Teaching, clinical and research laboratories mix small liquid samples all day: microtubes, conical tubes and small flasks, held in the hand and pressed on the machine. They need a benchtop vortex mixer with a speed display. It should start when a vessel is pressed on it, or run continuously, with a clear off position between. The user sets speed and time and reads them in digits, and can call for short bursts. Mixing must be the same wherever on the surface the tube stands. The machine must not wander across the bench. Spills are routine, so it is wiped daily and its mixing surface comes off for washing.

It is a middle-priced product: buyers compare prices, but they expect years of quiet service. We plan 3,000 a year.

| Need | Target or limit |
|---|---|
| Orbit, at every point of the surface | 3 to 5 mm across |
| Speed range | 500 rpm or lower, to at least 3,500 rpm |
| Flat mixing surface | at least 80 mm across |
| Hand-held vessel with contents | up to 400 g |
| Downward press withstood, anywhere on the surface | 25 N |
| Press that starts it, anywhere on the surface | 3 to 10 N |
| Removing the mixing surface | by hand, no tools, straight pull of 15 to 50 N |
| Length, width, height | at most 230, 150, 170 mm |
| Mass | at most 3.2 kg |
| Supply | existing 24 V, 1.5 A adapter, barrel plug 5.5 x 2.1 mm |
| Protection | IP21; wiped with water or 70% ethanol |
| Ambient | 5 to 40 °C |

---

**What the brief turns into**

Three loads govern. A 25 N press at the edge of the surface tips everything under it. The moving head shakes the machine once a turn. The user's hand also tries to twist the head. I choose a 4 mm orbit (2 mm throw), a 90 mm pad and a 4,200 rpm motor, so those targets have some margin.

**1. An orbit without spin**

An eccentric on the motor shaft carries a post in two ball bearings, 2 mm off the axis. Bearing drag would slowly spin that post. At 3,500 rpm the orbit moves at 0.73 m/s, but a head spinning at a tenth of that speed would move 1.5 m/s at a 40 mm radius. Tubes at the edge would be dragged round.

- Two more cranks would stop the spin, but they add bearings and need three throws that match.
- The rubber seal could hold the head, but a seal soft enough to follow the orbit is too soft to resist a hand's twist.
- A cross slide does it with one flat piece. A 4 mm pin through the post runs fore and aft in an acetal slider, and the slider runs sideways on two pillars 86 mm apart.

Each slot has 0.2 mm of play. The yaw is ±(0.2/50 + 0.2/86) rad, or about ±0.4°.

**2. Keeping it on the bench**

About 105 g orbits at 2 mm. At 3,500 rpm that gives 0.105 x 0.002 x 366² = 28 N. Even a 3.2 kg machine on rubber, with friction of 0.5, holds only 16 N, so weight alone loses. At 4,200 rpm the force is 41 N.

A steel half ring on top of the eccentric opposes it. The M6 x 25 clamp screw lies low on the throw side, so the half ring, between head and screw, also balances the tipping couple. The sums:

- Throw side: head and post 210 g·mm, clamp screw about 180.
- Opposite side: half ring 350 g·mm, with about 35 from the offset pocket and small screws.

What remains is a few per cent, and the sideways motion of the 7 g slider: about 2 N at 3,500 rpm.

A vessel adds unbalance that no fixed weight can cancel. An 8 mm steel bottom plate (23,000 mm² x 8 mm x 7.85 g/cm³ = 1.45 kg) and four rubber feet take up to 2.9 x 9.81 x 0.5 = 14 N of that. The feet's outer edges are 55 mm from the centreline and the pad reaches 47 mm, so a press at its side cannot tip the machine.

**3. Feeling the press**

A load cell would have to find a few newtons inside the vibration. A head sliding on its post would need a sliding fit that also orbits. I let the whole drive sink instead: motor, plate and head together, about 0.8 kg, on two springs.

- Each stainless spring gives 0.70 N/mm and is squeezed by 8.3 mm. Together they push 11.6 N against 8.1 N of weight, leaving 3.5 N of preload.
- The microswitch closes after 1.0 mm: 3.5 + 1.4 + 0.75 (the switch) = 5.7 N. The boot's side pull adds some guide friction.
- A 400 g vessel weighs 3.9 N, so it does not start the machine by standing there.
- At 1.5 mm the plate lands on rubber buffers, with 0.8 mm of switch travel left. A screw in the base sets the trip point.

The guides are 10 mm shoulder screws in PTFE-lined bushes. The right one has two bushes over 45.5 mm and holds the drive upright. The left has one and only stops turning, so the pair cannot bind.

**4. The load path under an edge press**

- Bearings, 10 mm between centres: 25 x 45 / 10 = 112 N each, before the running head's own pull.
- Post, at its 8 mm journal: 1,125 N·mm / 50 mm³ = 22 MPa, low for stainless 303.
- Motor shaft, at its flat: 25 x 47 = 1,175 N·mm over 41 mm³ = 29 MPa, low for steel. Even five times these sums, for notches and the head's pull, stays under the 240 MPa or so that both steels bear endlessly.
- Right guide, with the press at the front or rear edge: 25 x 47 / 35.5 = 33 N on each bush, if each bears at its middle.
- Motor plate: counted over the full 43 mm to the guide, without the motor's stiffening, 4 mm steel twists by about 0.06° under that moment. At 3 mm the same cautious sum gives 0.13°, over twice the guide's own play of 0.05°.

**5. A head that comes off for washing**

A set screw needs a tool. The PC-ABS disc instead seats on a 5° taper, 13 mm at its foot, and a flat keys it. Two moulded fingers stay bent by 0.35 mm in a groove and draw it down without play. The pad is closed-cell foam.

**6. Liquid and controls**

The disc overhangs a raised collar, and a silicone boot closes the opening between shell and post. The panel leans back 22°. A clear membrane runs unbroken over display, lamps and pulse key. Only the mode rocker and the knob pass through it, under a soft cover and over a foam gasket. The base's deck steps up 1.5 mm inside the shell's rim, except at the front.

**7. Making 3,000 a year**

- *Injection moulded:* ABS shell (one slide forms the panel recess), disc carrier, slider, key and knob. They need draft and even walls.
- *Die-cast aluminium:* the base. It puts guide bosses, spring seats, deck and skirt in one piece; the bores are reamed afterwards.
- *Laser-cut steel, zinc plated:* bottom plate, motor plate and counterweight. These are flat outlines with one bend, and need no press tools.
- *Turned:* eccentric in 6061-T6; post and pillars in stainless 303.
- *Compression moulded:* feet and boot.
- *Coiled:* the two stainless springs.
- *Cut from sheet:* pad, buffers, gasket, membrane and window on dies. The overlay's narrow webs need a laser.
- *Circuit board:* one four-layer board carries acceleration sensor and display, and is to carry motor bridge and controller, which aren't in the model yet.
- *Bought:* brushless motor with Hall sensors, 698 bearings, bushes, shoulder screws, microswitch, rocker, encoder, display, socket and fasteners.

**8. Order of assembly**

1. Press the cross pin into the post. Press on bearing, spacer and bearing, and clip them.
2. Bond this spindle into the eccentric. Slide the counterweight in under the pin and screw it down.
3. Fit microswitch and motor to the plate. Push the eccentric onto the shaft and clamp it.
4. Fit socket and bushes to the base, then set two buffers, the springs and the drive on it. Pass the guide screws, each with its own buffer, up from below into the pillars.
5. Grease and clip on the slider, set the trip screw, tie the wires.
6. Fit inserts, boot, board, window, films, rocker and knob to the shell.
7. Plug in the wires, lower the shell over the post and push the boot's cuff home.
8. Screw on the bottom plate with its feet, then snap on the head.

**9. Check against the brief**

| Target | Verdict |
|---|---|
| Orbit 3 to 5 mm everywhere | Met: 4.0 mm; with all play added at the edge, about 4.7 |
| 500 to 3,500 rpm | Top met by the motor's 4,200 rpm rating; steadiness at the low end to be tested |
| Surface 80 mm | Met: 90 mm |
| Vessel 400 g | Weight carried; missed above about 1,200 rpm if the flask follows the orbit fully, as the motor must then be slowed before the feet slip; open until the buyer answers; shaking to be tested |
| 25 N press | Met for post, shaft, guides and plate as worked; the disc's plastic edge and the motor's own bearings to be tested |
| Start at 3 to 10 N | Met in the middle by the sums, 6 to 7 N; not shown at the left edge, about 9.4 N before spring tolerance; shorter springs on shims to be added, friction of guides and boot to be tested |
| Removal 15 to 50 N | Estimated at 25 N; to be tested |
| 230 x 150 x 170 mm | Met: 205 x 136 x 168 |
| 3.2 kg | Met: 2.9 kg |
| 24 V, 1.5 A, barrel plug | Plug met; 0.83 A at the expected 20 W; full-load and starting current to be tested |
| IP21, wiping, 5 to 40 °C | To be tested |
| Middle price | Not costed; parts and tools to be priced |
| Years of quiet service | Not shown; life of bearings, slider and boot to be worked out and run, noise to be measured |
| Touch, off and continuous; speed, time and bursts | Rocker, knob, key and display are drawn; motor bridge, controller and its program are still to be designed |

There are two weak spots. The right guide alone holds the drive upright, so a press at the left edge is the hardest. The tilted screw bears on the outer ends of its bushes, and friction of 0.1, acting 43 mm from the middle, adds to the tilt. With bushes over only 30.5 mm, each end would take 47 / (30.5 - 0.2 x 43) = 2.15 times the press. The starting press would rise to 5.7 / (1 - 0.2 x 2.15) = 10 N, and the boot would take it past the limit. I keep the single upright guide so that the two cannot bind, and spend 15 mm of height on longer guides: over 45.5 mm each end takes 47 / (45.5 - 0.2 x 43) = 1.27 times the press, and the 7 N of the middle becomes about 7 / (1 - 0.2 x 1.27) = 9.4 N at the left edge. Springs just 3.5% above their 13 N at the trip point use up the rest, so slightly shorter springs on shims, not in the model yet, must set the preload: shims alone can only raise it. In the middle, friction leaves about 5.7 - 1.3 = 4.4 N to lift a standing 400 g vessel's 3.9 N, so the switch must reopen within 0.5 / 1.4 = 0.36 mm of rise. Nearer the edge such a vessel may keep the machine running once the hand lets go, so guides and boot have to be tested together, and the controller must time out such a run. And if a 400 g flask follows the orbit fully, it pulls 12.6 N at 1,200 rpm, close to what the feet hold, so heavy vessels must run slower, which the buyer has still to be asked. At 3,500 rpm it would pull 107 N, so this can't be left to the user: through an acceleration sensor on the circuit board, the controller is to slow the motor before the feet slip, at a threshold to be found with a full flask, and at some cost in price.

I will not release the machine until the guides and the sensor are tested and the table's open points are settled.

design.py (build123d, millimetres) builds the pieces and their assembly, and ends with product, the parts list, where each made piece names the folder of its shop programs. Its other words: bodies: what moves as one, the first standing still; joins: how the copies of a body hold; joints: a tree, each at 0 in the pose drawn; holds_by: the pair that keeps a setting, or hand, or load; stops: copies that meet at the end of a range; loops: pins that close a linkage; followers: pushed along until they touch; springs: their two ends; cables: drawn only; order: each copy with the way it comes from, and how far; show: about six seconds of the product at work; comes_out: pulls right out; along: threaded on before the wire is fixed; bends: pressed aside as the other moves; in_place: wound, tied or threaded where it sits; limbs: a latch, tab or flap that bends as part of its piece; carries: the load of its use; yearly: how many are made in a year; spec: the ratings, loads, sizes and flows of such a product; tolerances: datums, sizes and fits that matter, by piece. Part 1 of 2:

FILE: design.py
"""Digital vortex mixer: a brushless motor and an eccentric carry a padded disc round a 4 mm orbit."""
import math
from functools import cache
from itertools import accumulate

from build123d import *


CUT, KEEP, FLIP = Mode.SUBTRACT, Mode.INTERSECT, Rot(0, 180, 0)

# Housing. Rows run from front to rear: y, z of the outline, then y, z of the crease between bevel and flank.
ROWS = [(-102.5, 0, -87.5, 0), (-95, 26.5, -79.5, 26.5), (-84, 58.5, -67.5, 58.5), (-70, 90, -54, 88.5), (-63, 105, -47, 103.5), (-54, 122, -40.5, 115),
        (-45, 130.5, -33.5, 121.5), (-33, 134, -24.5, 125), (-14, 136, -10, 126.5), (17, 137.5, 17, 127.5), (49, 135.5, 43, 126.5),
        (67, 134, 56, 125), (78, 131.5, 64.5, 123), (84.5, 125, 70, 118.5), (87.5, 113, 73, 108.5), (90, 98, 75.5, 93.5), (95.5, 58, 80.5, 58), (100.5, 0, 85.5, 0)]
FLANK_X, FLANK_Y, FLANK_R, FLANK_LEAN = 65, 5, 520, 5  # widest place at the bottom, bow in plan, lean
EDGE_X, EDGE_LEAN, EDGE_R = 53.5, 0.08, 4  # where front, roof and rear meet the bevels
RIM = [(-130, 20.5), (-17, 37), (57, 42.5), (130, 22)]  # seam between shell and base
BOTTOM, WALL, LEDGE, SEAM, STEP = 11.5, 2.5, 3, 0.2, 1.5
AXIS_Y, COLLAR_D, OPENING_D, COLLAR_TOP = 20, 42, 39, 139.5
AXIS = (0, AXIS_Y)
CORNERS = [(x, y) for x in (-47, 47) for y in (-86.5, 91.5)]
CORNER_SEAT, INSERT_L = 25, 8
FEET = [(x, y) for x in (-44, 44) for y in (-67.5, 72)]
FOOT_D = 28.5
FOOT_WEB, SLEEVE_D, SLEEVE_L, WASHER_T = 4.5, 7, 4, 1  # the screw tightens on a sleeve and squeezes the web by 0.5
BALLAST_T, BALLAST = 8, [(51, -96), (55, -82), (63, 5), (56.5, 82), (51.5, 97.5)]
PAD_W, PAD_TOP = 28, 46  # raised pad round the supply socket
SOCKET = Plane((0, 95, 36), (1, 0, 0), (0, math.cos(math.radians(2)), -math.sin(math.radians(2))))  # the pad's inner face
SOCKET_SEAT = 3.4
TIE_X, TIE_Y, TIE_Z, TIE_W, LOOP_Y = 26, -36, 30.5, 16, -72  # the wires are tied under the deck, and lie in a loop before they rise to the board

# Panel: x across, y up the slope, z out of the recess's floor.
PANEL = Plane(Location((0, -78.5, 61.5), (90 - 22, 0, 0)))
PANEL_H, PANEL_LOW, PANEL_HIGH, PANEL_R, PANEL_T, RECESS_SLOPE, FILM, FILM_INSET = 67, 77.5, 70.5, 3, 2.5, 28, 0.15, 0.4
DISPLAY_AT, KEY_AT, ROCKER_AT, KNOB_AT = (0, 16.5), (0, -0.5), (-15, -15.5), (15, -15.5)
LAMPS = [(-19, 20), (-19, 11.5), (0, -25.5)]
WINDOW, KEY_D, ROCKER_D, KNOB_D, KNOB_H, KNOB_Z = (31, 11.5), 13.5, 20.2, 24.5, 11, 2
KNOB_SEAT, DISPLAY_H, TACT_BODY, TACT_H, COVER_LIP = 9, 8, 3.5, 8, 0.25
PANE, PANE_T = (32.4, 15), 1
KEY_TRAVEL, KNOB_TRAVEL, ROCKER_SWING = 0.25, 0.5, 12
ROCKER_Z = 2 * FILM + COVER_LIP
FILM_HOLES = [(ROCKER_AT, ROCKER_D + 1.4), (KNOB_AT, 12)]
ENCODER_H, ENCODER_BUSH, GASKET_D, GASKET_T = 5.5, 7, 13, 2  # the gasket is squeezed by a quarter
BOARD_W, BOARD_LOW, BOARD_HIGH, BOARD_R, BOARD_T, STANDOFF, ROCKER_ROOM = 72, -31, 42, 3, 1.6, 7, 22
KEY_TOP, KEY_ROOF, KEY_BACK, LAMP_TIP = -0.1, -1.5, -3.5, -0.4  # key and lamps end under the membrane
BOARD_Z, BOARD_HOLE = -PANEL_T - STANDOFF, 3.4  # its face toward the panel
SENSOR_AT = (22, 28)  # the acceleration sensor sits behind the board, near a spacer
STANDOFFS = [(x, y) for x in (-30.5, 30.5) for y in (-26.5, 26.5)]
DISPLAY_PINS = [(2.54 * (k - 2.5) * way, -3.81 * way) for way in (1, -1) for k in range(6)]
LAMP_PINS = [(0, -1.27), (0, 1.27)]
KEY_PINS = [(x, y) for y in (2.25, -2.25) for x in (-3.25, 3.25)]
ENCODER_PINS = [(-2.5, -7.5), (0, -7.5), (2.5, -7.5), (-2.5, 7), (2.5, 7)]
ENCODER_LUGS = [(-5.6, 0), (5.6, 0)]
PLUGS = {"supply": (-31, -17), "motor": (-31, 12), "hall": (32, 12), "mode": (32, -3), "touch": (32, -15)}  # seen from inside

# Inside the bought rocker, from its pivot: a sprung plunger in the stem climbs out of the contact blade's notch and runs down a wing. Greased
STEM_D, STEM_L, STEM_SEAT, CLICK_D, CLICK_NOSE, CLICK_REACH, TRUNNION_D, TRUNNION_X = 4.6, 10.5, 2.5, 3, 1, 12, 2, 9.2
BLADE_W, BLADE_L, BLADE_T, NOTCH_W, NOTCH_SLOPE, WING_L, WING_SLOPE, CRADLE_W = 4, 15, 0.5, 2.4, 30, 2, 10, 3.2
NOTCH_Z = -CLICK_REACH - CLICK_NOSE / math.cos(math.radians(NOTCH_SLOPE))
ROCKER_SPRING = {"wire": 0.4, "outer": 2.8, "coils": 12, "free": 10.5, "fitted": 8}
# Inside the bought encoder, from the board: a spring across the rotor presses two balls into the flutes of the case, and the shaft stands on a snap dome. Greased
DETENTS, FLUTE_SLOPE, BALL_D, BALL_X, BALL_Z, ROTOR_D, ROTOR_H = 20, 30, 2, 4, 3.3, 9, 3
DETENT_SPRING = {"wire": 0.25, "outer": 1.8, "coils": 12, "free": 9, "fitted": 6.5}
DOME_D, DOME_FLAT, DOME_T, DOME_RISE, DOME_BOW, DOME_PRELOAD, DOME_Z = 10, 2.5, 0.05, 0.55, 0.06, 0.02, 0.8

# Drive
THROW, TOUCH = 2, 1.5
PLATE_Z, PLATE_T, BEND_R = 79, 4, 4
PLATE_TOP = PLATE_Z + PLATE_T
PLATE = [(-25, -26), (25, -26), (54, -9), (54, 9), (25, 26), (-25, 26), (-54, 9), (-54, -9)]
TAB_W, TAB_Y, TAB_H = 22, -32, 32  # the tab's inner face, and its depth under the plate
GUIDE_X, GUIDE_D, GUIDE_L, GUIDE_THREAD, GUIDE_TIP, GUIDE_PLAY = 43, 10, 50, 8, 13, 0.04  # shoulder screws ISO 7379
GUIDES = [(GUIDE_X, 0), (-GUIDE_X, 0)]
BUSH_D, BUSH_L, BOSS_D, BUFFER_D, BUFFER_BORE, BUFFER_T = 12, 10, 17.5, 16.5, 10.3, 1.5
BOSS_LOW, BOSS_TOP = PLATE_Z - GUIDE_L + BUFFER_T, PLATE_Z - TOUCH - BUFFER_T
BOSS_WAIST = (BOSS_LOW + BOSS_TOP) / 2
BUSHES = [(BOSS_TOP - BUSH_L, GUIDES[0]), (BOSS_LOW, GUIDES[0]), (BOSS_TOP - BUSH_L, GUIDES[1])]  # greased. The right guide holds the drive upright; the left only keeps it from turning, so that they cannot bind
SPRING_SEAT, SPRING_D, SPRING_WIRE, SPRING_COILS, SPRING_FREE = 43, 22, 1.3, 4, 44.3
SPRING_L = PLATE_Z - SPRING_SEAT
MOTOR_W, MOTOR_L, SHAFT_D, SHAFT_L, SHAFT_FLAT, PILOT_D, MOTOR_TAPPED = 42, 41, 8, 16, 3, 22, 4.5
MOTOR_HOLES = [(x, y) for x in (-15.5, 15.5) for y in (-15.5, 15.5)]  # NEMA 17 face
ECC_Z, ECC_D, ECC_H, NOSE_D, NOSE_H = PLATE_TOP - 1, 30, 33.5, 18, 2
SHAFT_SEAT = PLATE_Z + SHAFT_L - ECC_Z  # the floor of this blind hole stands on the shaft's end
SET_Z, SET_D, SET_L = 9, 6, 25  # clamp screw
ECC_TOP = ECC_Z + ECC_H
BORE, RACE_D, RACE_W, JOURNAL, RACE_SEAT, POST_GROOVE = 8, 19, 6, 8.005, 19.02, 6  # bearing 698, tight on the post and bonded in the eccentric
SPACER_H, M3_TAPPED, M3_DRILLED = 4, 8, 10.5
STACK, END_PLAY, RELIEF_D, RELIEF = 2 * RACE_W + SPACER_H, 0.2, 15, 2.8
POCKET = STACK + END_PLAY
RACES = [ECC_TOP - POCKET, ECC_TOP - END_PLAY - RACE_W]
WEIGHT_R, WEIGHT_T, WEIGHT_HOLE, WEIGHT_SCREWS, SINK_D = 28.5, 3, 17, [(-8, -8), (-8, 8)], 6.9
POST_AT = (0, -THROW)  # the crank rests toward the front
# Cross slide: the slider moves along x on the pillars, and the post's cross pin along y in the slider. The head cannot turn, so every point of it runs the same circle.
SLIDER_Z, SLIDER_T, SLIDER_W, SLIDER_HUB, SLIDER_HOLE, SLIDER_PLAY = ECC_TOP + WEIGHT_T + 1, 4, 11, 28, 20, 0.2
PIN_D, PIN_L, PIN_Z, PIN_TIP, CLIP_GROOVE = 4, 50, SLIDER_Z + SLIDER_T / 2, 2, 3.2
PILLAR_HEX, PILLAR_H, PILLAR_GRIP, PILLAR_TAPPED, PILLAR_DRILLED = 12, SLIDER_Z - PLATE_TOP, SLIDER_T + SLIDER_PLAY, 11.5, 16.5
SWITCH_Z, SWITCH_W, SWITCH_HOLES, PLUNGER_X, PLUNGER_TIP, PLUNGER_TRAVEL, PRETRAVEL = 52, 5.3, (-6.5, 6.5), -2, 7.2, 2.1, 0.8
SWITCH_Y = TAB_Y - PLATE_T - SWITCH_W / 2
TRIP_AT, TRIP_GAP, TRIP_L, TRIP_NUT = (PLUNGER_X, SWITCH_Y), 0.2, 16, 33  # the trip screw is set and locked from below: the switch closes 0.5 before the drive lands, and has 0.8 left
TRIP_Z = SWITCH_Z - PLUNGER_TIP - TRIP_GAP
TRIP_BOSS = TRIP_Z - 2.5

# Head. It seats on the post's taper, and two preloaded fingers draw it down.
HEAD_Z, POST_D, POST_L, POST_TAPER, POST_FLAT, FLAT_Z = 133, 13, 20.4, 5, 3.6, 15.5
SNAP_EDGE, SNAP_Z, SNAP, SNAP_PRELOAD, SNAP_ANGLE = 4.6, 3.7, 0.5, 0.35, 49  # the groove's upper edge, the beads' middle, their catch and preload, and their flank
FINGER_W, FINGER_X, FINGER_DRAFT, HUB_D = 5.2, 8.4, 3, 16
DISC_D, DISC_LOW, DISC_TOP, DISC_WALL, DISC_EDGE, NECK_D = 93, 12.5, 24, 2.2, 0.6, 28
FOAM_D, FOAM_T, FOAM_SINK = 90, 12, 1
DECK = DISC_TOP - FOAM_SINK
FINGER_L = DECK - DISC_WALL
BOOT_Z, BOOT_T, BOOT_SAG, BOOT_GRIP, CUFF_T, CUFF_H = 129.5, 0.7, 3.2, 0.2, 1.4, 3.8
CUFF_BORE = 11  # the boot's inner cuff is stretched over the post, and holds by its grip


def turn(*points, mode=Mode.ADD):
    """Revolves a half section of (radius, z) points about Z."""
    add(Solid.revolve(Face(Wire.make_polygon([(r, 0, z) for r, z in points])), 360, Axis.Z), mode=mode)


def rod(d, z0, z1, draft=0, mode=Mode.ADD):
    """A round of diameter d at z0, which narrows by draft toward z1."""
    turn((0, z0), (d / 2, z0), (d / 2 - abs(z1 - z0) * math.tan(math.radians(draft)), z1), (0, z1), mode=mode)


def bar(w, d, z0, z1, at=(0, 0), mode=Mode.ADD):
    add(Solid.make_box(w, d, z1 - z0, Plane((at[0] - w / 2, at[1] - d / 2, z0))), mode=mode)


def countersink(mode=Mode.ADD):
    turn((0, 0), (SINK_D / 2, 0), (1.5, 1.5 - SINK_D / 2), (0, 1.5 - SINK_D / 2), mode=mode)


def about(centre, points):
    return [(centre[0] + x, centre[1] + y) for x, y in points]


def flank(y, z):
    return FLANK_X - FLANK_R + math.sqrt((FLANK_R - (z - BOTTOM) * math.tan(math.radians(FLANK_LEAN))) ** 2 - (y - FLANK_Y) ** 2)


@cache
def hull(inset):
    """The housing's form, moved in by inset: a band over front, roof and rear, a bevel each side, and two bowed, leaning flanks."""
    steps = [0, *accumulate(math.dist(a[:2], b[:2]) for a, b in zip(ROWS, ROWS[1:]))]
    rail = lambda points: Wire([Edge.make_spline(points, parameters=steps), Edge.make_line(points[-1], points[0])])
    outline = Edge.make_spline([(0, y, z) for y, z, _, _ in ROWS], parameters=steps)
    edge, crease = [], []
    for y, z, cy, cz in ROWS:
        inward = outline.tangent_at(Vector(0, y, z)).cross(Vector(1, 0, 0)) * inset
        edge.append(Vector(EDGE_X - EDGE_LEAN * z - 0.65 * inset, y, z) + inward)
        crease.append(edge[-1] + (Vector(flank(cy, cz) - inset, cy, cz) + inward * 0.3 - edge[-1]) * 1.15)
    half = [edge, crease, [Vector(80, p.Y, p.Z) for p in crease]]
    band = Solid.make_loft([rail([Vector(-p.X, p.Y, p.Z) for p in row]) for row in half[::-1]] + [rail(row) for row in half], ruled=True)
    radius, rise = FLANK_R - inset, 135
    cone = Solid.make_cone(radius, radius - rise * math.tan(math.radians(FLANK_LEAN)), rise, Plane((FLANK_X - FLANK_R, FLANK_Y, BOTTOM), (0, 1, 0)))
    body = band.intersect(cone).solids()[0].intersect(cone.mirror(Plane.YZ)).solids()[0]
    return body.fillet(EDGE_R - inset, sorted((e for e in body.edges() if e.length > 300), key=lambda e: abs(e.center().X))[:2])


@cache
def under_rim(lift):
    """All that lies under the seam, raised by lift."""
    with BuildPart() as part:
        with BuildSketch(Plane.YZ.shift_origin((0, 0, lift))) as side:
            with BuildLine():
                ThreePointArc(*RIM[:3])
                Polyline(RIM[2], RIM[3], (RIM[3][0], -20), (RIM[0][0], -20), RIM[0])
            make_face()
            fillet(side.vertices().sort_by(Axis.Y)[-1], 40)
        extrude(amount=120, both=True)
    return part.part


def panel_outline(grow=0, above=0):
    with BuildSketch() as outline:
        low, high, half = PANEL_LOW / 2 + grow, PANEL_HIGH / 2 + grow, PANEL_H / 2 + grow
        Polygon((-low, -half), (low, -half), (high, half + above), (-high, half + above), align=None)
        fillet(outline.vertices(), PANEL_R + grow)
    return outline.sketch


def pad_form(grow=0):
    """The socket's pad, seen from the rear."""
    with BuildPart() as part:
        with BuildSketch(Plane.XZ.offset(-88)) as rear:
            half = PAD_W / 2 + grow
            Polygon((-half - 1.5, 26), (half + 1.5, 26), (half, PAD_TOP + grow), (-half, PAD_TOP + grow), align=None)
            fillet(rear.vertices().group_by(Axis.Y)[-1], 3 + grow)
        extrude(amount=-16)
    return part.part


def panel_hole(at, w, h=None, depth=PANEL_T):
    """A round or oblong hole. It flares downward under the overlay, so that the mould's slide can leave it level."""
    flare, ends = 0.43 * depth, []
    for z, more in ((-depth, 0), (0, flare)):
        with BuildSketch(PANEL.offset(z)) as end, Locations((at[0], at[1] - more / 2)):
            RectangleRounded(w + more / 8, h + more, 0.6) if h else Ellipse(w / 2 + more / 4, w / 2 + more / 2)
        ends.append(end.sketch.face())
    loft(ends)


@cache
def make_shell():
    with BuildPart() as room:
        add(hull(WALL))
        loft([(PANEL.offset(-PANEL_T) * panel_outline(1.5, -1.5)).face(), (PANEL.offset(4) * panel_outline(4, 16.5)).face()], mode=CUT)
        add(under_rim(SEAM))
        with Locations(*[(x, y, CORNER_SEAT) for x, y in CORNERS]):  # screw bosses, cored up to the wall
            turn((2.5, 0), (4.6, 0), (5.4, 85), (1.7, 85), (2.5, INSERT_L), mode=CUT)
        with Locations(AXIS):  # spigot for the boot
            rod(COLLAR_D, BOOT_Z, COLLAR_TOP, -0.6, mode=CUT)
    with BuildPart() as openings:
        extrude(PANEL * panel_outline(), amount=8, taper=-RECESS_SLOPE)
        panel_hole(DISPLAY_AT, PANE[0] + 0.4, PANE[1] + 0.4, PANE_T)
        panel_hole(DISPLAY_AT, *WINDOW)
        panel_hole((ROCKER_AT[0] - ROCKER_D / 2, ROCKER_AT[1]), 2.4, 2.6)  # keyway for the rocker
        for at, d in [(KEY_AT, KEY_D + 0.5), (ROCKER_AT, ROCKER_D), (KNOB_AT, ENCODER_BUSH + 0.6), *[(at, 3.6) for at in LAMPS], *[(at, BOARD_HOLE) for at in STANDOFFS]]:
            panel_hole(at, d)
        with Locations(PANEL), Locations(*STANDOFFS):  # countersinks under the overlay
            countersink()
    with BuildPart() as part:
        add(hull(0))
        with Locations((0, AXIS_Y)):
            rod(COLLAR_D, COLLAR_TOP, COLLAR_TOP - 4, -1)
            rod(OPENING_D, COLLAR_TOP, BOOT_Z - 1, 0.6, mode=CUT)
        add([room.part, openings.part, pad_form(0.3)], mode=CUT)
    return part.part


def plinth(inset, lift):
    """The housing's form under the seam with its creases rounded, and the edges round its top."""
    with BuildPart() as part:
        add(hull(inset))
        add(under_rim(lift), mode=KEEP)
        fillet([e for e in part.edges() if abs(e.tangent_at(0.5).Z) > 0.8 and abs(e.center().X) > 55 - inset], 15)
    top = part.faces().filter_by(lambda f: f.normal_at().Z > 0.9)
    return part.solid(), [e for e in top.edges() if abs(e.center().X) > 1 or abs(e.center().Y) > 90]


@cache
def base_casting():
    (outside, ledge), (inside, corner) = plinth(-LEDGE, 0), plinth(-0.2, -WALL)
    with BuildPart() as hollow:
        add(inside.fillet(1.5, corner))
        with BuildSketch(Plane.XY.offset(BOTTOM + BALLAST_T)):  # bosses that stand on the ballast
            with Locations(*[(x + math.copysign(6, x), y + math.copysign(6, y)) for x, y in CORNERS]):
                RectangleRounded(27, 27, 7.5)
        extrude(amount=20, taper=-2, mode=CUT)
        with Locations(*about(AXIS, GUIDES)):
            rod(BOSS_D, BOSS_LOW, SPRING_SEAT, -3, mode=CUT)
        with Locations(*about(AXIS, [TRIP_AT])):
            rod(9, TRIP_NUT, TRIP_BOSS, -3, mode=CUT)
    with BuildPart() as deck:
        add(hull(WALL + 0.4))
        add(under_rim(STEP), mode=KEEP)
        split(bisect_by=Plane.XZ.offset(79), keep=Keep.BOTTOM)
    with BuildPart() as pad:
        add(hull(-LEDGE))
        add(pad_form(), mode=KEEP)
        split(bisect_by=SOCKET)
        split(bisect_by=Plane((0, 97, PAD_TOP), z_dir=(0, -1, -1.2)))
    with BuildPart() as part:
        add(outside.chamfer(LEDGE - 0.2, None, ledge))
        add(deck.part)
        with Locations(*about(AXIS, GUIDES)):  # bosses for the guides, and seats for the springs round them
            rod(BOSS_D, BOSS_TOP, SPRING_SEAT, -0.8)
            rod(SPRING_D + 1, SPRING_SEAT, SPRING_SEAT - 4, -3)
        with Locations(*about(AXIS, [TRIP_AT])):  # boss for the trip screw
            rod(9, TRIP_BOSS, TRIP_BOSS - 5, -3)
        add(hollow.part, mode=CUT)
        with BuildSketch(Plane.XY.offset(24)):  # windows for panel, motor and socket, and holes for the cable ties
            for y, w, d in [(-68.5, 74, 47), (AXIS_Y, MOTOR_W + 6, MOTOR_W + 6), (85, 36, 19)]:
                with Locations((0, y)):
                    RectangleRounded(w, d, 4)
            with Locations((-TIE_X, TIE_Y), (TIE_X, TIE_Y)), GridLocations(TIE_W, 0, 2, 1):
                Circle(2)
        extrude(amount=25, taper=-2, mode=CUT)
        add(pad.part)
        with Locations(*CORNERS):
            rod(10.2, CORNER_SEAT, 40, -3, mode=CUT)
            rod(4.5, CORNER_SEAT, BOTTOM, -3, mode=CUT)
        with Locations(*about(AXIS, GUIDES)):
            rod(BUSH_D - 0.6, BOSS_TOP, BOSS_WAIST, 1.7, mode=CUT)
            rod(BUSH_D - 0.6, BOSS_LOW, BOSS_WAIST, 1.7, mode=CUT)
        with Locations(SOCKET):
            rod(8.2, -1, SOCKET_SEAT, -3, mode=CUT)
            rod(10.8, SOCKET_SEAT, 10, -5, mode=CUT)
    return part.part


def make_base():
    with BuildPart() as part:
        add(base_casting())
        with Locations(*about(AXIS, GUIDES)):
            rod(BUSH_D, BOSS_LOW, BOSS_TOP, mode=CUT)
        with Locations(*about(AXIS, [TRIP_AT])):
            rod(4, 25, TRIP_BOSS, mode=CUT)
    return part.part


def ballast_outline():
    with BuildSketch() as plan:
        with BuildLine():
            Polyline((0, BALLAST[0][1]), BALLAST[0], BALLAST[1])
            ThreePointArc(*BALLAST[1:4])
            Polyline(BALLAST[3], BALLAST[4], (0, BALLAST[4][1]))
            mirror(about=Plane.YZ)
        make_face()
        fillet([v for v in plan.vertices() if abs(v.X) > 1 and abs(v.Y) > 90], 5)
    return plan.sketch


def make_ballast():
    with BuildPart() as part:
        extrude(ballast_outline(), amount=BALLAST_T, dir=(0, 0, 1))
        with Locations(*CORNERS):
            Hole(2.5)
        with Locations(*FEET):
            Hole(2)
    return part.part


def make_foot():
    with BuildPart() as part:
        r, web = FOOT_D / 2, BOTTOM - FOOT_WEB
        turn((7, 0), (r - 2.3, 0), (r - 1.3, 3), (r, 9), (r, BOTTOM), (SLEEVE_D / 2 - 0.1, BOTTOM), (SLEEVE_D / 2 - 0.1, web), (6.5, web))
        bar(3, FOOT_D, 0, 2.7, mode=CUT)
        bar(FOOT_D, 8, 0, 2.7, mode=CUT)
    return part.part


def plate_outline():
    with BuildSketch() as plan:
        Polygon(*PLATE, align=None)
        fillet(plan.vertices(), 6)
        Circle(PILOT_D / 2 + 0.15, mode=CUT)
        with Locations(*MOTOR_HOLES):
            Circle(1.75, mode=CUT)
        with Locations(*GUIDES):
            Circle(GUIDE_THREAD / 2 + 0.2, mode=CUT)
    return plan.sketch


def make_motor_plate():
    with BuildPart() as part:
        extrude(plate_outline(), amount=PLATE_T)
        with BuildSketch(Plane.YZ):  # tab for the touch switch
            with BuildLine():
                FilletPolyline((PLATE[0][1], 0), (TAB_Y, 0), (TAB_Y, -TAB_H), radius=BEND_R)
                FilletPolyline((PLATE[0][1], PLATE_T), (TAB_Y - PLATE_T, PLATE_T), (TAB_Y - PLATE_T, -TAB_H), radius=BEND_R + PLATE_T)
                Line((PLATE[0][1], 0), (PLATE[0][1], PLATE_T))
                Line((TAB_Y, -TAB_H), (TAB_Y - PLATE_T, -TAB_H))
            make_face()
        extrude(amount=TAB_W / 2, both=True)
        with Locations(Plane.XZ.offset(-TAB_Y)), Locations(*[(x, SWITCH_Z - PLATE_Z) for x in SWITCH_HOLES]):
            rod(3, 0, PLATE_T, mode=CUT)
    return part.part


def ring(outside, inside, height):
    with BuildPart() as part:
        with BuildSketch():
            Circle(outside / 2)
            Circle(inside / 2, mode=CUT)
        extrude(amount=height)
    return part.part


def make_buffer():
    return ring(BUFFER_D, BUFFER_BORE, BUFFER_T)


def make_spring():
    return ring(SPRING_D, SPRING_D - 2 * SPRING_WIRE, SPRING_L)


def tapped(d, pitch, thread_l, drilled):
    core = (d - pitch) / 2
    turn((0, 0), (d / 2, 0), (d / 2, -thread_l), (core, -thread_l), (core, 0.36 * core - drilled), (0, -drilled), mode=CUT)


def make_eccentric():
    with BuildPart() as part:
        rod(ECC_D, NOSE_H, ECC_H)
        chamfer(part.edges().filter_by(GeomType.CIRCLE), 0.5)
        rod(NOSE_D, 0, NOSE_H)
        rod(SHAFT_D, 0, SHAFT_SEAT - 0.5, mode=CUT)
        rod(SHAFT_D - 0.2, 0, SHAFT_SEAT, mode=CUT)
        with Locations((THROW, 0, ECC_H)):
            CounterBoreHole(RELIEF_D / 2, RACE_SEAT / 2, POCKET, POCKET + RELIEF)
        with Locations((0, 0, ECC_H)), Locations(*WEIGHT_SCREWS):
            tapped(3, 0.5, M3_TAPPED, M3_DRILLED)
        with Locations(Plane.YZ.shift_origin((0, 0, SET_Z))):
            rod(SET_D, 0, ECC_D, mode=CUT)
    return part.part


def weight_outline():
    with BuildSketch() as plan:
        Circle(WEIGHT_R)
        split(bisect_by=Plane.YZ.offset(THROW), keep=Keep.BOTTOM)
        with Locations((THROW, 0)):
            Circle(WEIGHT_HOLE / 2, mode=CUT)
        fillet(plan.vertices().group_by(Axis.X)[-1], 2)
        with Locations(*WEIGHT_SCREWS):
            Circle(1.7, mode=CUT)
    return plan.sketch


def make_counterweight():  # slides in under the cross pin, and keeps the bearings in
    with BuildPart() as part:
        extrude(weight_outline(), amount=WEIGHT_T)
        with Locations((0, 0, WEIGHT_T)), Locations(*WEIGHT_SCREWS):
            countersink(CUT)
    return part.part


def taper(z):
    """The radius of the post, and of the hub's bore, at z above the hub's foot."""
    return POST_D / 2 - z * math.tan(math.radians(POST_TAPER))


def snap_flank(depth):
    """The point of the groove's upper flank that lies depth inside its edge."""
    return taper(SNAP_EDGE) - depth, SNAP_EDGE - depth / math.tan(math.radians(SNAP_ANGLE))


def post_profile():
    """From below: journal and the cross pin's hub, and the clip's groove. From above: taper and the boot's seat, and the snap groove. z = 0 is the taper's foot."""
    seat, clip, hub, flange = RACES[0] + STACK - HEAD_Z, RACES[0] - 0.1 - HEAD_Z, ECC_TOP + 2 - HEAD_Z, BOOT_Z - HEAD_Z
    floor = snap_flank(1.05)
    return ([(BORE / 2 - 0.4, clip - 2), (JOURNAL / 2, clip - 1.6), (JOURNAL / 2, seat), (5.25, seat), (5.25, hub), (6, hub), (6, flange - 1.5), (7.5, flange - 1.5)],
            [(JOURNAL / 2, clip - 0.8), (POST_GROOVE / 2, clip - 0.8), (POST_GROOVE / 2, clip), (JOURNAL / 2, clip)],
            [(taper(POST_L) - 0.6, POST_L), (taper(POST_L - 1), POST_L - 1), (POST_D / 2, 0), (POST_D / 2, flange), (7.5, flange)],
            [snap_flank(-0.5), floor, (floor[0], 2.3), (floor[0] + 1.8, 0.5)])


def make_post():
    journal, clip, spigot, snap = post_profile()
    with BuildPart() as part:
        turn((0, journal[0][1]), *journal, *spigot[::-1], (0, spigot[0][1]))
        turn(*clip, mode=CUT)
        turn(*snap, mode=CUT)
        bar(POST_D, 2, FLAT_Z, POST_L, (0, POST_FLAT + 1), mode=CUT)
        with Locations(Plane.XZ.shift_origin((0, 0, PIN_Z - HEAD_Z))):
            Hole(PIN_D / 2 - 0.01)
    return part.part


def make_slider():  # runs greased
    slot, reach = PIN_D + SLIDER_PLAY, PIN_L + 2 * THROW + 4
    with BuildPart() as part:
        with BuildSketch() as plan:
            Circle(SLIDER_HUB / 2)
            RectangleRounded(2 * GUIDE_X + 10, SLIDER_W, 2)
            RectangleRounded(SLIDER_W, reach + 7, 4)
            fillet([v for v in plan.vertices() if abs(math.hypot(v.X, v.Y) - SLIDER_HUB / 2) < 0.01], 4)
            Circle(SLIDER_HOLE / 2, mode=CUT)
            SlotOverall(reach, slot, rotation=90, mode=CUT)
            with Locations(*GUIDES):
                SlotCenterToCenter(2 * THROW + 4, slot, mode=CUT)
        extrude(amount=SLIDER_T)
    return part.part


def make_pillar():  # the nut of a guide screw, with a journal for the slider and a groove for an E-clip
    r, groove, end = PIN_D / 2, CLIP_GROOVE / 2, PILLAR_GRIP + PIN_TIP
    with BuildPart() as part:
        with BuildSketch():
            RegularPolygon(PILLAR_HEX / 2, 6, major_radius=False)
        extrude(amount=-PILLAR_H)
        turn((0, 0), (r, 0), (r, PILLAR_GRIP), (groove, PILLAR_GRIP), (groove, PILLAR_GRIP + 0.7), (r, PILLAR_GRIP + 0.7), (r, end - 0.3), (r - 0.3, end), (0, end))
        with Locations(Pos(0, 0, -PILLAR_H) * FLIP):
            tapped(GUIDE_THREAD, 1.25, PILLAR_TAPPED, PILLAR_DRILLED)
    return part.part


def boot_fold(side):
    """Three points of the fold's upper (1) or lower (-1) face, or of its middle (0)."""
    inner, outer, half = POST_D / 2 + CUFF_T, COLLAR_D / 2 + BOOT_GRIP, side * BOOT_T / 2
    return (inner + 1.1 * half, 0), ((inner + outer) / 2, half - BOOT_SAG), (outer - 1.1 * half, 0)


def make_boot():  # closes the roof's opening. Drawn as moulded: its inner cuff is fast on the post, THROW off centre, and the fold rolls
    upper, lower = boot_fold(1), boot_fold(-1)
    bore, rim = CUFF_BORE / 2, upper[2][0] + CUFF_T
    with BuildPart() as part:
        with BuildSketch(Plane.XZ):
            with BuildLine():
                Polyline(lower[0], (bore, 0), (bore, CUFF_H - 1), (upper[0][0], CUFF_H - 1), upper[0])
                ThreePointArc(*upper)
                Polyline(upper[2], (upper[2][0], CUFF_H), (rim, CUFF_H), (rim, 0), lower[2])
                ThreePointArc(*lower)
            make_face()
        revolve(axis=Axis.Z)
    return part.part


def finger_windows():
    """The room round the two snap fingers, from their beads up through the deck."""
    inner = snap_flank(SNAP + SNAP_PRELOAD)[0] - 0.7
    with BuildPart() as part:
        with BuildSketch(Plane.XY.offset(SNAP_Z)), GridLocations(FINGER_X + inner, 0, 2, 1):
            Rectangle(FINGER_X - inner, FINGER_W + 2.4)
        extrude(amount=DISC_TOP - SNAP_Z, taper=-FINGER_DRAFT)
    return part.part


def snap_finger():  # drawn as moulded, SNAP_PRELOAD into the groove's flank
    bend, crest, tip = SNAP + SNAP_PRELOAD, taper(SNAP_EDGE), 1.2
    (back, back_z), crest_top = snap_flank(-0.8), snap_flank(SNAP)[1]
    outer = lambda z: FINGER_X + (z - SNAP_Z) * math.tan(math.radians(FINGER_DRAFT))
    with BuildPart() as width:
        with BuildSketch(Plane.XY.offset(SNAP_Z)):
            Rectangle(NECK_D, FINGER_W)
        extrude(amount=DECK, both=True, taper=0.55)
    with BuildPart() as part:
        with BuildSketch(Plane.XZ):
            Polygon((0, tip), (outer(tip), tip), (outer(DECK), DECK), (0, DECK), align=None)
        extrude(amount=FINGER_W, both=True)
        add(width.part, mode=KEEP)
        with Locations((-bend, 0)):
            back += SNAP
            turn((0, tip), (back, tip), (crest, 2 * SNAP_Z - crest_top), (crest, crest_top), (back, back_z), (back + 0.2, DECK), (0, DECK), mode=CUT)
    return part.part


def make_carrier():
    r, neck, under = DISC_D / 2, NECK_D / 2, FINGER_L
    windows, finger = finger_windows(), snap_finger()
    with BuildPart() as bore:  # the post's taper, and a flat that keys the head
        rod(POST_D, 0, under, POST_TAPER)
        with BuildSketch(Plane.XY.offset(FLAT_Z + 1)), Locations((0, POST_FLAT + 1.1)):
            Rectangle(POST_D, 2)
        extrude(amount=under, taper=-0.6, mode=CUT)
    with BuildPart() as part:
        turn((0, DECK), (FOAM_D / 2 + 0.2, DECK), (FOAM_D / 2 + 0.3, DISC_TOP), (r - DISC_EDGE, DISC_TOP), (r, DISC_TOP - DISC_EDGE), (r - 0.2, DISC_LOW), (r - 1.7, DISC_LOW), (r - 1.9, under),
             (neck + 0.1, under), (neck - 0.2, 0), (neck - 1.7, 0), (neck - 2, under), (0, under))
        fillet(part.edges().filter_by(GeomType.CIRCLE).filter_by_position(Axis.Z, under, under), 0.6)
        rod(HUB_D, 0, under, -0.6)
        with BuildSketch(Plane.XY.offset(under)), PolarLocations((r + neck) / 2 - 1, 12, 15):  # ribs
            Rectangle(r - neck, 1.2)
        extrude(amount=-7, taper=1)
        with BuildSketch(Plane.XY.offset(under)), PolarLocations(0, 2), PolarLocations(neck - 4.2, 2, 55, 140):  # struts from hub to neck
            Rectangle(7, 1.6)
        extrude(amount=1 - under, taper=0.8)
        add([bore.part, windows], mode=CUT)
        with BuildSketch(Plane.XY.offset(SNAP_Z)):
            Rectangle(2 * FINGER_X, FINGER_W + 2.4)
        extrude(amount=-SNAP_Z, taper=-1, mode=CUT)
        add([finger, finger.mirror(Plane.YZ)])
    return part.part


def make_pad():
    with BuildPart() as part:
        Cylinder(FOAM_D / 2, FOAM_T, align=(Align.CENTER, Align.CENTER, Align.MIN))
    return part.part


def film(holes):
    with BuildSketch() as sheet:
        add(panel_outline(-FILM_INSET))
        for at, d in holes:
            with Locations(at):
                Circle(d / 2, mode=CUT)
    return sheet.sketch


def make_membrane():  # clear, and closed over display, lamps and key
    with BuildPart() as part:
        extrude(film(FILM_HOLES), amount=FILM, dir=(0, 0, 1))
    return part.part


def make_overlay():
    with BuildPart() as part:
        with BuildSketch():
            add(film([*FILM_HOLES, (KEY_AT, KEY_D + 0.7), *[(at, 3.4) for at in LAMPS]]))
            with Locations(DISPLAY_AT):
                RectangleRounded(*WINDOW, 1.8, mode=CUT)
        extrude(amount=FILM)
    return part.part


def make_window():
    with BuildPart() as part:
        with BuildSketch():
            RectangleRounded(*PANE, 2)
        extrude(amount=PANE_T)
    return part.part


def make_key():  # a cap on the switch's stem, pressed through the membrane
    r, stem = KEY_D / 2, BOARD_Z + TACT_H
    with BuildPart() as part:
        turn((0, KEY_TOP), (r - 0.4, KEY_TOP), (r - 0.05, KEY_TOP - 0.4), (r, KEY_BACK), (r - 1.2, KEY_BACK), (r - 1.3, KEY_ROOF), (2.65, KEY_ROOF), (2.6, stem - 2.6), (0, stem - 2.6))
        fillet(part.edges().filter_by(GeomType.CIRCLE).filter_by_position(Axis.Z, KEY_ROOF - 0.1, KEY_ROOF + 0.1), 0.35)
        rod(3.44, stem - 2.6, stem, mode=CUT)  # tight on a stem of 3.5
    return part.part


def make_gasket():  # between the encoder and the panel
    return ring(GASKET_D, ENCODER_BUSH, GASKET_T)


def make_knob():
    r, face = KNOB_D / 2, KNOB_D / 2 - 1.5
    with BuildPart() as part:
        with BuildSketch(Plane.XZ) as half:
            with BuildLine():
                TangentArc((0, KNOB_H + 0.5), (face, KNOB_H), tangent=(1, 0))
                Polyline((face, KNOB_H), (r, 0), (r - 1.8, 0), (face - 1.6, KNOB_SEAT), (4.2, KNOB_SEAT), (4.1, KNOB_SEAT - 5.5), (0, KNOB_SEAT - 5.5), (0, KNOB_H + 0.5))
            make_face()
            fillet([v for v in half.vertices() if v.X > 1 and v.Y > KNOB_SEAT - 1], 0.6)
        revolve(axis=Axis.Z)
        rod(5.87, 0, KNOB_SEAT, mode=CUT)  # for a split encoder shaft 6 with 18 teeth
    return part.part


def board_holes():
    """Diameter and places of the holes for the pieces that stand on the board, seen from the panel."""
    leads = about(DISPLAY_AT, DISPLAY_PINS) + about(KEY_AT, KEY_PINS) + about(KNOB_AT, ENCODER_PINS) + [p for at in LAMPS for p in about(at, LAMP_PINS)]
    return [(1, leads), (2, about(KNOB_AT, ENCODER_LUGS)), (BOARD_HOLE, STANDOFFS), (ROCKER_ROOM, [ROCKER_AT])]


def make_board():  # its parts face away from the panel
    with BuildPart() as part:
        with BuildSketch():
            with Locations((0, (BOARD_LOW + BOARD_HIGH) / 2)):
                RectangleRounded(BOARD_W, BOARD_HIGH - BOARD_LOW, BOARD_R)
            for d, places in board_holes():
                with Locations(*[(-x, y) for x, y in places]):
                    Circle(d / 2, mode=CUT)
        extrude(amount=BOARD_T)
    return part.part


# Bought parts

def hex_socket(across, z0, z1):
    with BuildSketch(Plane.XY.offset(z0)) as socket:
        RegularPolygon(across / 2, 6, major_radius=False)
    extrude(socket.sketch, amount=z1 - z0, mode=CUT)


def make_cap_screw(d, length, head, key):
    with BuildPart() as part:
        turn((0, -length), (d / 2, -length), (d / 2, 0), (head / 2, 0), (head / 2, d), (0, d))
        hex_socket(key, d / 2, d)
    return part.part


def make_pan_screw(d, length):
    with BuildPart() as part:
        turn((0, -length), (d / 2, -length), (d / 2, 0), (d, 0), (d, 0.78 * d), (0, 0.78 * d))
        fillet(part.edges().sort_by(Axis.Z)[-1], 0.42 * d)
        with PolarLocations(0, 2, angular_range=180):
            bar(1.1 * d, 0.22 * d, 0.3 * d, d, mode=CUT)
    return part.part


def make_sunk_screw(length):  # M3
    with BuildPart() as part:
        turn((0, -length), (1.5, -length), (1.5, -1.86), (3.36, 0), (0, 0))
        hex_socket(2, -1.3, 0)
    return part.part


def make_button_screw(length):  # M3
    with BuildPart() as part:
        turn((0, -length), (1.5, -length), (1.5, 0), (2.85, 0), (2.85, 1.65), (0, 1.65))
        fillet(part.edges().sort_by(Axis.Z)[-1], 1.4)
        hex_socket(2, 0.6, 1.65)
    return part.part


def make_trip_screw():
    with BuildPart() as part:
        rod(4, -TRIP_L, 0)
        hex_socket(2, -2.5, 0)
    return part.part


def make_guide_screw():
    r, core = (GUIDE_D - GUIDE_PLAY) / 2, GUIDE_THREAD / 2
    with BuildPart() as part:
        turn((0, -GUIDE_TIP), (core, -GUIDE_TIP), (core, 0), (r, 0), (r, GUIDE_L), (8, GUIDE_L), (8, GUIDE_L + 7), (0, GUIDE_L + 7))
        hex_socket(5, GUIDE_L + 3, GUIDE_L + 7)
    return part.part


def make_cross_pin():
    with BuildPart() as part:
        rod(PIN_D, 0, PIN_L)
        chamfer(part.edges().filter_by(GeomType.CIRCLE), 0.4)
    return part.part


def make_insert():
    with BuildPart() as part:
        rod(5, -INSERT_L, 0)
        Hole(2)
    return part.part


def make_clip(groove, outside, thickness):
    with BuildPart() as part:
        add(ring(outside, groove, thickness))
        bar(outside, 0.82 * groove, 0, thickness, (outside / 2, 0), mode=CUT)
    return part.part


def make_tie():  # z = 0 at the wires
    with BuildPart() as part:
        with BuildSketch(Plane.XZ), Locations((0, 2.1)):
            RectangleRounded(TIE_W + 1, 10, 3)
            RectangleRounded(TIE_W - 1, 8, 2, mode=CUT)
        extrude(amount=1.25, both=True)
    return part.part


def make_motor():
    with BuildPart() as part:
        bar(MOTOR_W, MOTOR_W, -MOTOR_L, 0)
        chamfer(part.edges().filter_by(Axis.Z), 4)
        rod(PILOT_D, 0, 2)
        rod(SHAFT_D + 0.04, 2 - MOTOR_L, 2, mode=CUT)
        with Locations(*MOTOR_HOLES):
            Hole(1.5, MOTOR_TAPPED)
    return part.part


def make_motor_shaft():
    with BuildPart() as part:
        rod(SHAFT_D, 2 - MOTOR_L, SHAFT_L)
        chamfer(part.edges().sort_by(Axis.Z)[-1], 0.6)
        bar(2, SHAFT_D, 4, SHAFT_L, (SHAFT_FLAT + 1, 0), mode=CUT)
    return part.part


def make_microswitch():  # 18.5 x 5.3 x 7, upside down; z = 0 at its screw holes
    with BuildPart() as part:
        bar(18.5, SWITCH_W, -4.5, 2.5)
        with Locations((PLUNGER_X, 0)):
            rod(2.1, -4.5, 5 + PLUNGER_TRAVEL - PLUNGER_TIP, mode=CUT)
        with Locations(Plane.XZ), Locations(*[(x, 0) for x in SWITCH_HOLES]):
            Hole(1.65)
    return part.part


def make_plunger():
    with BuildPart() as part:
        rod(2, 0, 5)
    return part.part


def make_socket():  # takes a barrel plug 5.5 x 2.1
    with BuildPart() as part:
        turn((0, -9), (3.25, -9), (3.25, -8), (4, -8), (4, 0), (5, 0), (5, 2), (2.85, 2), (2.85, -7), (1, -7), (1, 0), (0, 0))
        with GridLocations(4, 0, 2, 1):
            bar(0.5, 2.5, -13, -9)
    return part.part


def make_nut(d, across, height):
    with BuildPart() as part:
        with BuildSketch():
            RegularPolygon(across / 2, 6, major_radius=False)
            Circle(d / 2, mode=CUT)
        extrude(amount=height)
    return part.part


def leads(places, d=0.6, top=0):
    with Locations(*places):
        rod(d, -BOARD_T - 1, top)


def make_digits():  # the light guides of four seven-segment digits, without their points
    with BuildPart() as part:
        with BuildSketch(Plane.XY.offset(DISPLAY_H - 1)), GridLocations(5.2, 0, 4, 1):
            with GridLocations(0, 3.2, 1, 3):
                SlotOverall(2.6, 0.6)
            with GridLocations(3.2, 3.2, 2, 2):
                SlotOverall(2.7, 0.6, rotation=90)
        extrude(amount=1)
        bar(22, 8, DISPLAY_H - 2, DISPLAY_H - 1)
    return part.part


def make_display():
    digits = make_digits()
    with BuildPart() as part:
        bar(WINDOW[0] - 0.8, WINDOW[1] - 0.8, 0, DISPLAY_H)
        add(digits, mode=CUT)
        leads(DISPLAY_PINS)
    return part.part


def make_lamp():  # on a spacer that sets its height
    tip = LAMP_TIP - BOARD_Z
    with BuildPart() as part:
        turn((0, 0), (2, 0), (2, tip - 4.2), (1.5, tip - 4.2), (1.5, tip), (0, tip))
        fillet(part.edges().sort_by(Axis.Z)[-1], 0.6)
        leads(LAMP_PINS)
    return part.part


def make_sensor():
    with BuildPart() as part:
        bar(3, 3, 0, 1)
    return part.part


def make_key_switch():
    with BuildPart() as part:
        bar(6.2, 6.2, 0, TACT_BODY)
        rod(3.6, 2.5 - KEY_TRAVEL, TACT_BODY, mode=CUT)
        leads(KEY_PINS, top=1.5)
    return part.part


def make_key_button():
    with BuildPart() as part:
        rod(3.5, 2.5, TACT_H)
    return part.part


def make_encoder():
    root, depth = BALL_X + BALL_D / 2 / math.cos(math.radians(FLUTE_SLOPE)), BALL_D / 2 * math.tan(math.radians(FLUTE_SLOPE))
    with BuildPart() as part:
        bar(12, 12, 0, ENCODER_H)
        bar(7, 16, 0.5, 1.5)
        rod(ENCODER_BUSH, ENCODER_H, 10.5)
        rod(6.05, DOME_Z, 10.5, mode=CUT)
        rod(DOME_D + 0.1, DOME_Z, BALL_Z - ROTOR_H / 2, mode=CUT)
        with BuildSketch(Plane.XY.offset(BALL_Z)), PolarLocations(0, DETENTS):
            Polygon((0, 0), (root - depth, -BALL_D / 2), (root, 0), (root - depth, BALL_D / 2), align=None)
        extrude(amount=ROTOR_H / 2, both=True, mode=CUT)
        leads(ENCODER_PINS, top=1)
        leads(ENCODER_LUGS, 1.5)
    return part.part


def make_encoder_shaft():
    top = KNOB_Z + KNOB_SEAT - BOARD_Z
    with BuildPart() as part:
        rod(6, BALL_Z, top)
        bar(6, 1, top - 7, top, mode=CUT)
        rod(ROTOR_D, BALL_Z - ROTOR_H / 2, BALL_Z + ROTOR_H / 2)
        rod(DOME_FLAT, DOME_Z + DOME_RISE + DOME_T - DOME_PRELOAD, BALL_Z)
        with Locations(Plane.YZ.shift_origin((0, 0, BALL_Z))):
            Hole(BALL_D / 2 + 0.02)
    return part.part


def make_detent_ball():
    with BuildPart() as part:
        Sphere(BALL_D / 2)
    return part.part


def make_dome():  # drawn as formed, DOME_PRELOAD into the shaft's foot
    flat, r, top = DOME_FLAT / 2, DOME_D / 2, DOME_RISE + DOME_T
    with BuildPart() as part:
        with BuildSketch(Plane.XZ):
            with BuildLine():
                Polyline((flat, DOME_RISE), (0, DOME_RISE), (0, top), (flat, top))
                SagittaArc((flat, top), (r, DOME_T), DOME_BOW)
                SagittaArc((flat, DOME_RISE), (r, 0), DOME_BOW)
                Line((r, 0), (r, DOME_T))
            make_face()
        revolve(axis=Axis.Z)
    return part.part


def make_coil(sizes):
    return ring(sizes["outer"], sizes["outer"] - 2 * sizes["wire"], sizes["fitted"])


def make_rocker_body():  # round rocker switch for a 20.2 hole; z = 0 under its bezel
    grip, swing = ROCKER_Z + PANEL_T, math.radians(ROCKER_SWING)
    with BuildPart() as part:
        turn((0, -16), (9.9, -16), (9.9, 0), (11.5, 0), (11.5, 1.2), (10.5, 2), (8.6, 2), (8.6, -5), (0, -5))
        bar(1.4, 2, -8, -ROCKER_Z, (-10, 0))
        with BuildSketch(Plane.YZ) as catches:
            Polygon((9.5, -grip), (10.6, -grip), (9.5, -grip - 5), align=None)
            mirror(about=Plane.YZ)
        extrude(amount=1.5, both=True)
        with GridLocations(0, 7, 1, 3):
            bar(4.8, 0.8, -23, -16)
        bar(STEM_D + 0.6, 2 * STEM_L * math.sin(swing) + STEM_D * math.cos(swing), NOTCH_Z, 0, mode=CUT)  # the ends of this well stop the stem
        bar(BLADE_W + 0.2, BLADE_L + 0.2, NOTCH_Z - BLADE_T, -CLICK_REACH, mode=CUT)
        with GridLocations(0, CRADLE_W, 1, 2):  # the middle terminal's cradle
            bar(BLADE_W, 0.4, NOTCH_Z - BLADE_T, NOTCH_Z + BLADE_T)
        add(make_contact_blade(), mode=CUT)
        with Locations(Plane.YZ):
            rod(TRUNNION_D + 0.05, -TRUNNION_X - 0.1, TRUNNION_X + 0.1, mode=CUT)
    return part.part


def make_rocker():  # about its pivot
    with BuildPart() as part:
        Sphere(8.55)
        bar(20, 20, -9, -2, mode=CUT)
        with Locations(Plane.YZ.shift_origin((0, 0, 24))):
            rod(40, -9, 9, mode=CUT)
        with Locations(Plane.YZ):
            rod(TRUNNION_D, -TRUNNION_X, TRUNNION_X)
        rod(STEM_D, -STEM_L, 0)
        rod(CLICK_D + 0.1, -STEM_L, STEM_SEAT, mode=CUT)
    return part.part


def make_rocker_plunger():
    top = STEM_SEAT - ROCKER_SPRING["fitted"]
    with BuildPart() as part:
        turn((0, top), (CLICK_D / 2, top), (CLICK_D / 2, -STEM_L), (CLICK_NOSE, -CLICK_REACH), (0, -CLICK_REACH))
        with Locations((0, 0, -CLICK_REACH)):
            Sphere(CLICK_NOSE)
    return part.part


def make_contact_blade():
    crest = NOTCH_Z + NOTCH_W / 2 * math.tan(math.radians(NOTCH_SLOPE))
    end = crest - WING_L * math.tan(math.radians(WING_SLOPE))
    track = [(0, NOTCH_Z), (NOTCH_W / 2, crest), (NOTCH_W / 2 + WING_L, end), (BLADE_L / 2, end)]
    with BuildPart() as part:
        with BuildSketch(Plane.YZ):
            Polygon(*[(y, z - BLADE_T) for y, z in track], *track[::-1], align=None)
            mirror(about=Plane.YZ)
        extrude(amount=BLADE_W / 2, both=True)
    return part.part

def make_rocker_cover():  # its lip is squeezed under the bezel
    with BuildPart() as part:
        with BuildSketch(Plane.XZ) as half:
            Polygon((10, -COVER_LIP), (12.3, -COVER_LIP), (12.3, 2.6), (9.8, 2.8), (8.8, 8.2), (0, 8.2), (0, 7.6), (8.3, 7.6), (9.3, 2), (10.5, 2), (11.5, 1.2), (11.5, 0.05), (10, 0.05), align=None)
            fillet([v for v in half.vertices() if v.X > 1 and v.Y > 7], 2.5)
            fillet(half.vertices().group_by(Axis.X)[-1].sort_by(Axis.Y)[-1], 1.2)
        revolve(axis=Axis.Z)
    return part.part


def on_panel(at, z=0):
    return PANEL.location * Pos(*at, z)


def in_rocker(z):
    return on_panel(ROCKER_AT, ROCKER_Z + z)


def in_encoder(x):
    return on_panel(KNOB_AT, BOARD_Z + BALL_Z) * Pos(x, 0)


def on_axis(z, at=(0, 0)):
    return Pos(at[0], AXIS_Y + at[1], z)


def on_crank(z, at=(0, 0)):
    return on_axis(z) * Rot(0, 0, -90) * Pos(*at)


if __name__ == "__main__":
    foot, buffer, spring, pillar, lamp = make_foot(), make_buffer(), make_spring(), make_pillar(), make_lamp()
    motor_screw, switch_screw, weight_screw, board_screw = make_button_screw(8), make_button_screw(10), make_sunk_screw(10), make_sunk_screw(16)
    case_screw, foot_screw, guide_screw, slider_clip = make_pan_screw(4, 20), make_pan_screw(4, 12), make_guide_screw(), make_clip(CLIP_GROOVE, 7, 0.6)
    insert, washer, sleeve, bush = make_insert(), ring(12, 4.3, WASHER_T), ring(SLEEVE_D, 4.3, SLEEVE_L), ring(BUSH_D, GUIDE_D, BUSH_L)
    standoff, board_nut, tie = make_nut(3, 5.5, STANDOFF), make_nut(3, 5.5, 4), make_tie()
    inner_ring, outer_ring, cuff = ring(11.5, BORE, RACE_W), ring(RACE_D, 11.6, RACE_W), 2 * (boot_fold(1)[2][0] + CUFF_T)
    assembly = Compound(children=[
        Location() * make_base(),  # Base-1
        Location() * make_shell(),  # Shell-1
        Pos(0, 0, BOTTOM) * make_ballast(),  # Ballast-1
        *[Pos(*at, CORNER_SEAT) * FLIP * insert for at in CORNERS],  # Insert
        *[Pos(*at, BOTTOM) * FLIP * case_screw for at in CORNERS],  # Case screw, nylon patch
        *[Pos(*at, 0) * foot for at in FEET],  # Foot
        *[Pos(*at, BOTTOM - SLEEVE_L) * sleeve for at in FEET],  # Foot sleeve
        *[Pos(*at, BOTTOM - SLEEVE_L - WASHER_T) * washer for at in FEET],  # Foot washer
        *[Pos(*at, BOTTOM - SLEEVE_L - WASHER_T) * FLIP * foot_screw for at in FEET],  # Foot screw, thread lock
        SOCKET.location * Pos(0, 0, SOCKET_SEAT) * make_socket(),  # Supply socket-1
        SOCKET.location * Pos(0, 0, -4) * make_nut(8, 13, 4),  # Socket nut, thread lock-1
        *[Pos(x, TIE_Y, TIE_Z) * tie for x in (-TIE_X, TIE_X)],  # Cable tie
        *[on_axis(PLATE_Z, at) * FLIP * guide_screw for at in GUIDES],  # Guide screw, thread lock
        *[on_axis(SPRING_SEAT, at) * spring for at in GUIDES],  # Spring
        *[on_axis(z, at) * buffer for z in (BOSS_TOP, BOSS_LOW - BUFFER_T) for at in GUIDES],  # Buffer
        *[on_axis(z, at) * bush for z, at in BUSHES],  # Bush
        on_axis(PLATE_Z) * make_motor_plate(),  # Motor plate-1
        on_axis(PLATE_Z) * make_motor(),  # Motor-1
        on_crank(PLATE_Z) * make_motor_shaft(),  # Motor shaft-1
        *[on_axis(PLATE_TOP, at) * motor_screw for at in MOTOR_HOLES],  # Motor screw, thread lock
        on_axis(SWITCH_Z, (0, SWITCH_Y)) * make_microswitch(),  # Touch switch-1
        on_axis(TRIP_Z + TRIP_GAP, TRIP_AT) * make_plunger(),  # Touch plunger-1
        on_axis(TRIP_Z - TRIP_L, TRIP_AT) * FLIP * make_trip_screw(),  # Trip screw-1
        on_axis(TRIP_NUT, TRIP_AT) * FLIP * make_nut(4, 7, 3.2),  # Trip nut-1
        *[on_axis(SWITCH_Z, (x, SWITCH_Y - SWITCH_W / 2)) * Rot(90, 0, 0) * switch_screw for x in SWITCH_HOLES],  # Switch screw, thread lock
        on_crank(ECC_Z) * make_eccentric(),  # Eccentric-1
        on_crank(ECC_Z + SET_Z, (SHAFT_FLAT + SET_L, 0)) * Rot(0, 90, 0) * make_cap_screw(SET_D, SET_L, 10, 5),  # Clamp screw, thread lock-1
        *[on_axis(z, POST_AT) * outer_ring for z in RACES],  # Bearing outer ring
        *[on_axis(z, POST_AT) * inner_ring for z in RACES],  # Bearing inner ring
        on_axis(RACES[0] + RACE_W, POST_AT) * ring(11, BORE + 0.2, SPACER_H),  # Spacer-1
        on_crank(ECC_TOP) * make_counterweight(),  # Counterweight-1
        *[on_crank(ECC_TOP + WEIGHT_T - 0.09, at) * weight_screw for at in WEIGHT_SCREWS],  # Weight screw, thread lock
        on_axis(HEAD_Z, POST_AT) * make_post(),  # Post-1
        on_axis(RACES[0] - 0.8, POST_AT) * make_clip(POST_GROOVE, 12, 0.7),  # Post clip-1
        on_axis(PIN_Z, (0, PIN_L / 2 - THROW)) * Rot(90, 0, 0) * make_cross_pin(),  # Cross pin-1
        on_axis(SLIDER_Z) * make_slider(),  # Slider-1
        *[on_axis(SLIDER_Z, at) * pillar for at in GUIDES],  # Pillar
        *[on_axis(SLIDER_Z + PILLAR_GRIP, at) * slider_clip for at in GUIDES],  # Slider clip
        on_axis(BOOT_Z) * make_boot(),  # Boot-1
        on_axis(BOOT_Z + 0.6) * ring(cuff + 2, cuff, 2.5),  # Boot tie-1
        on_axis(HEAD_Z, POST_AT) * make_carrier(),  # Disc carrier-1
        on_axis(HEAD_Z + DECK, POST_AT) * make_pad(),  # Pad-1
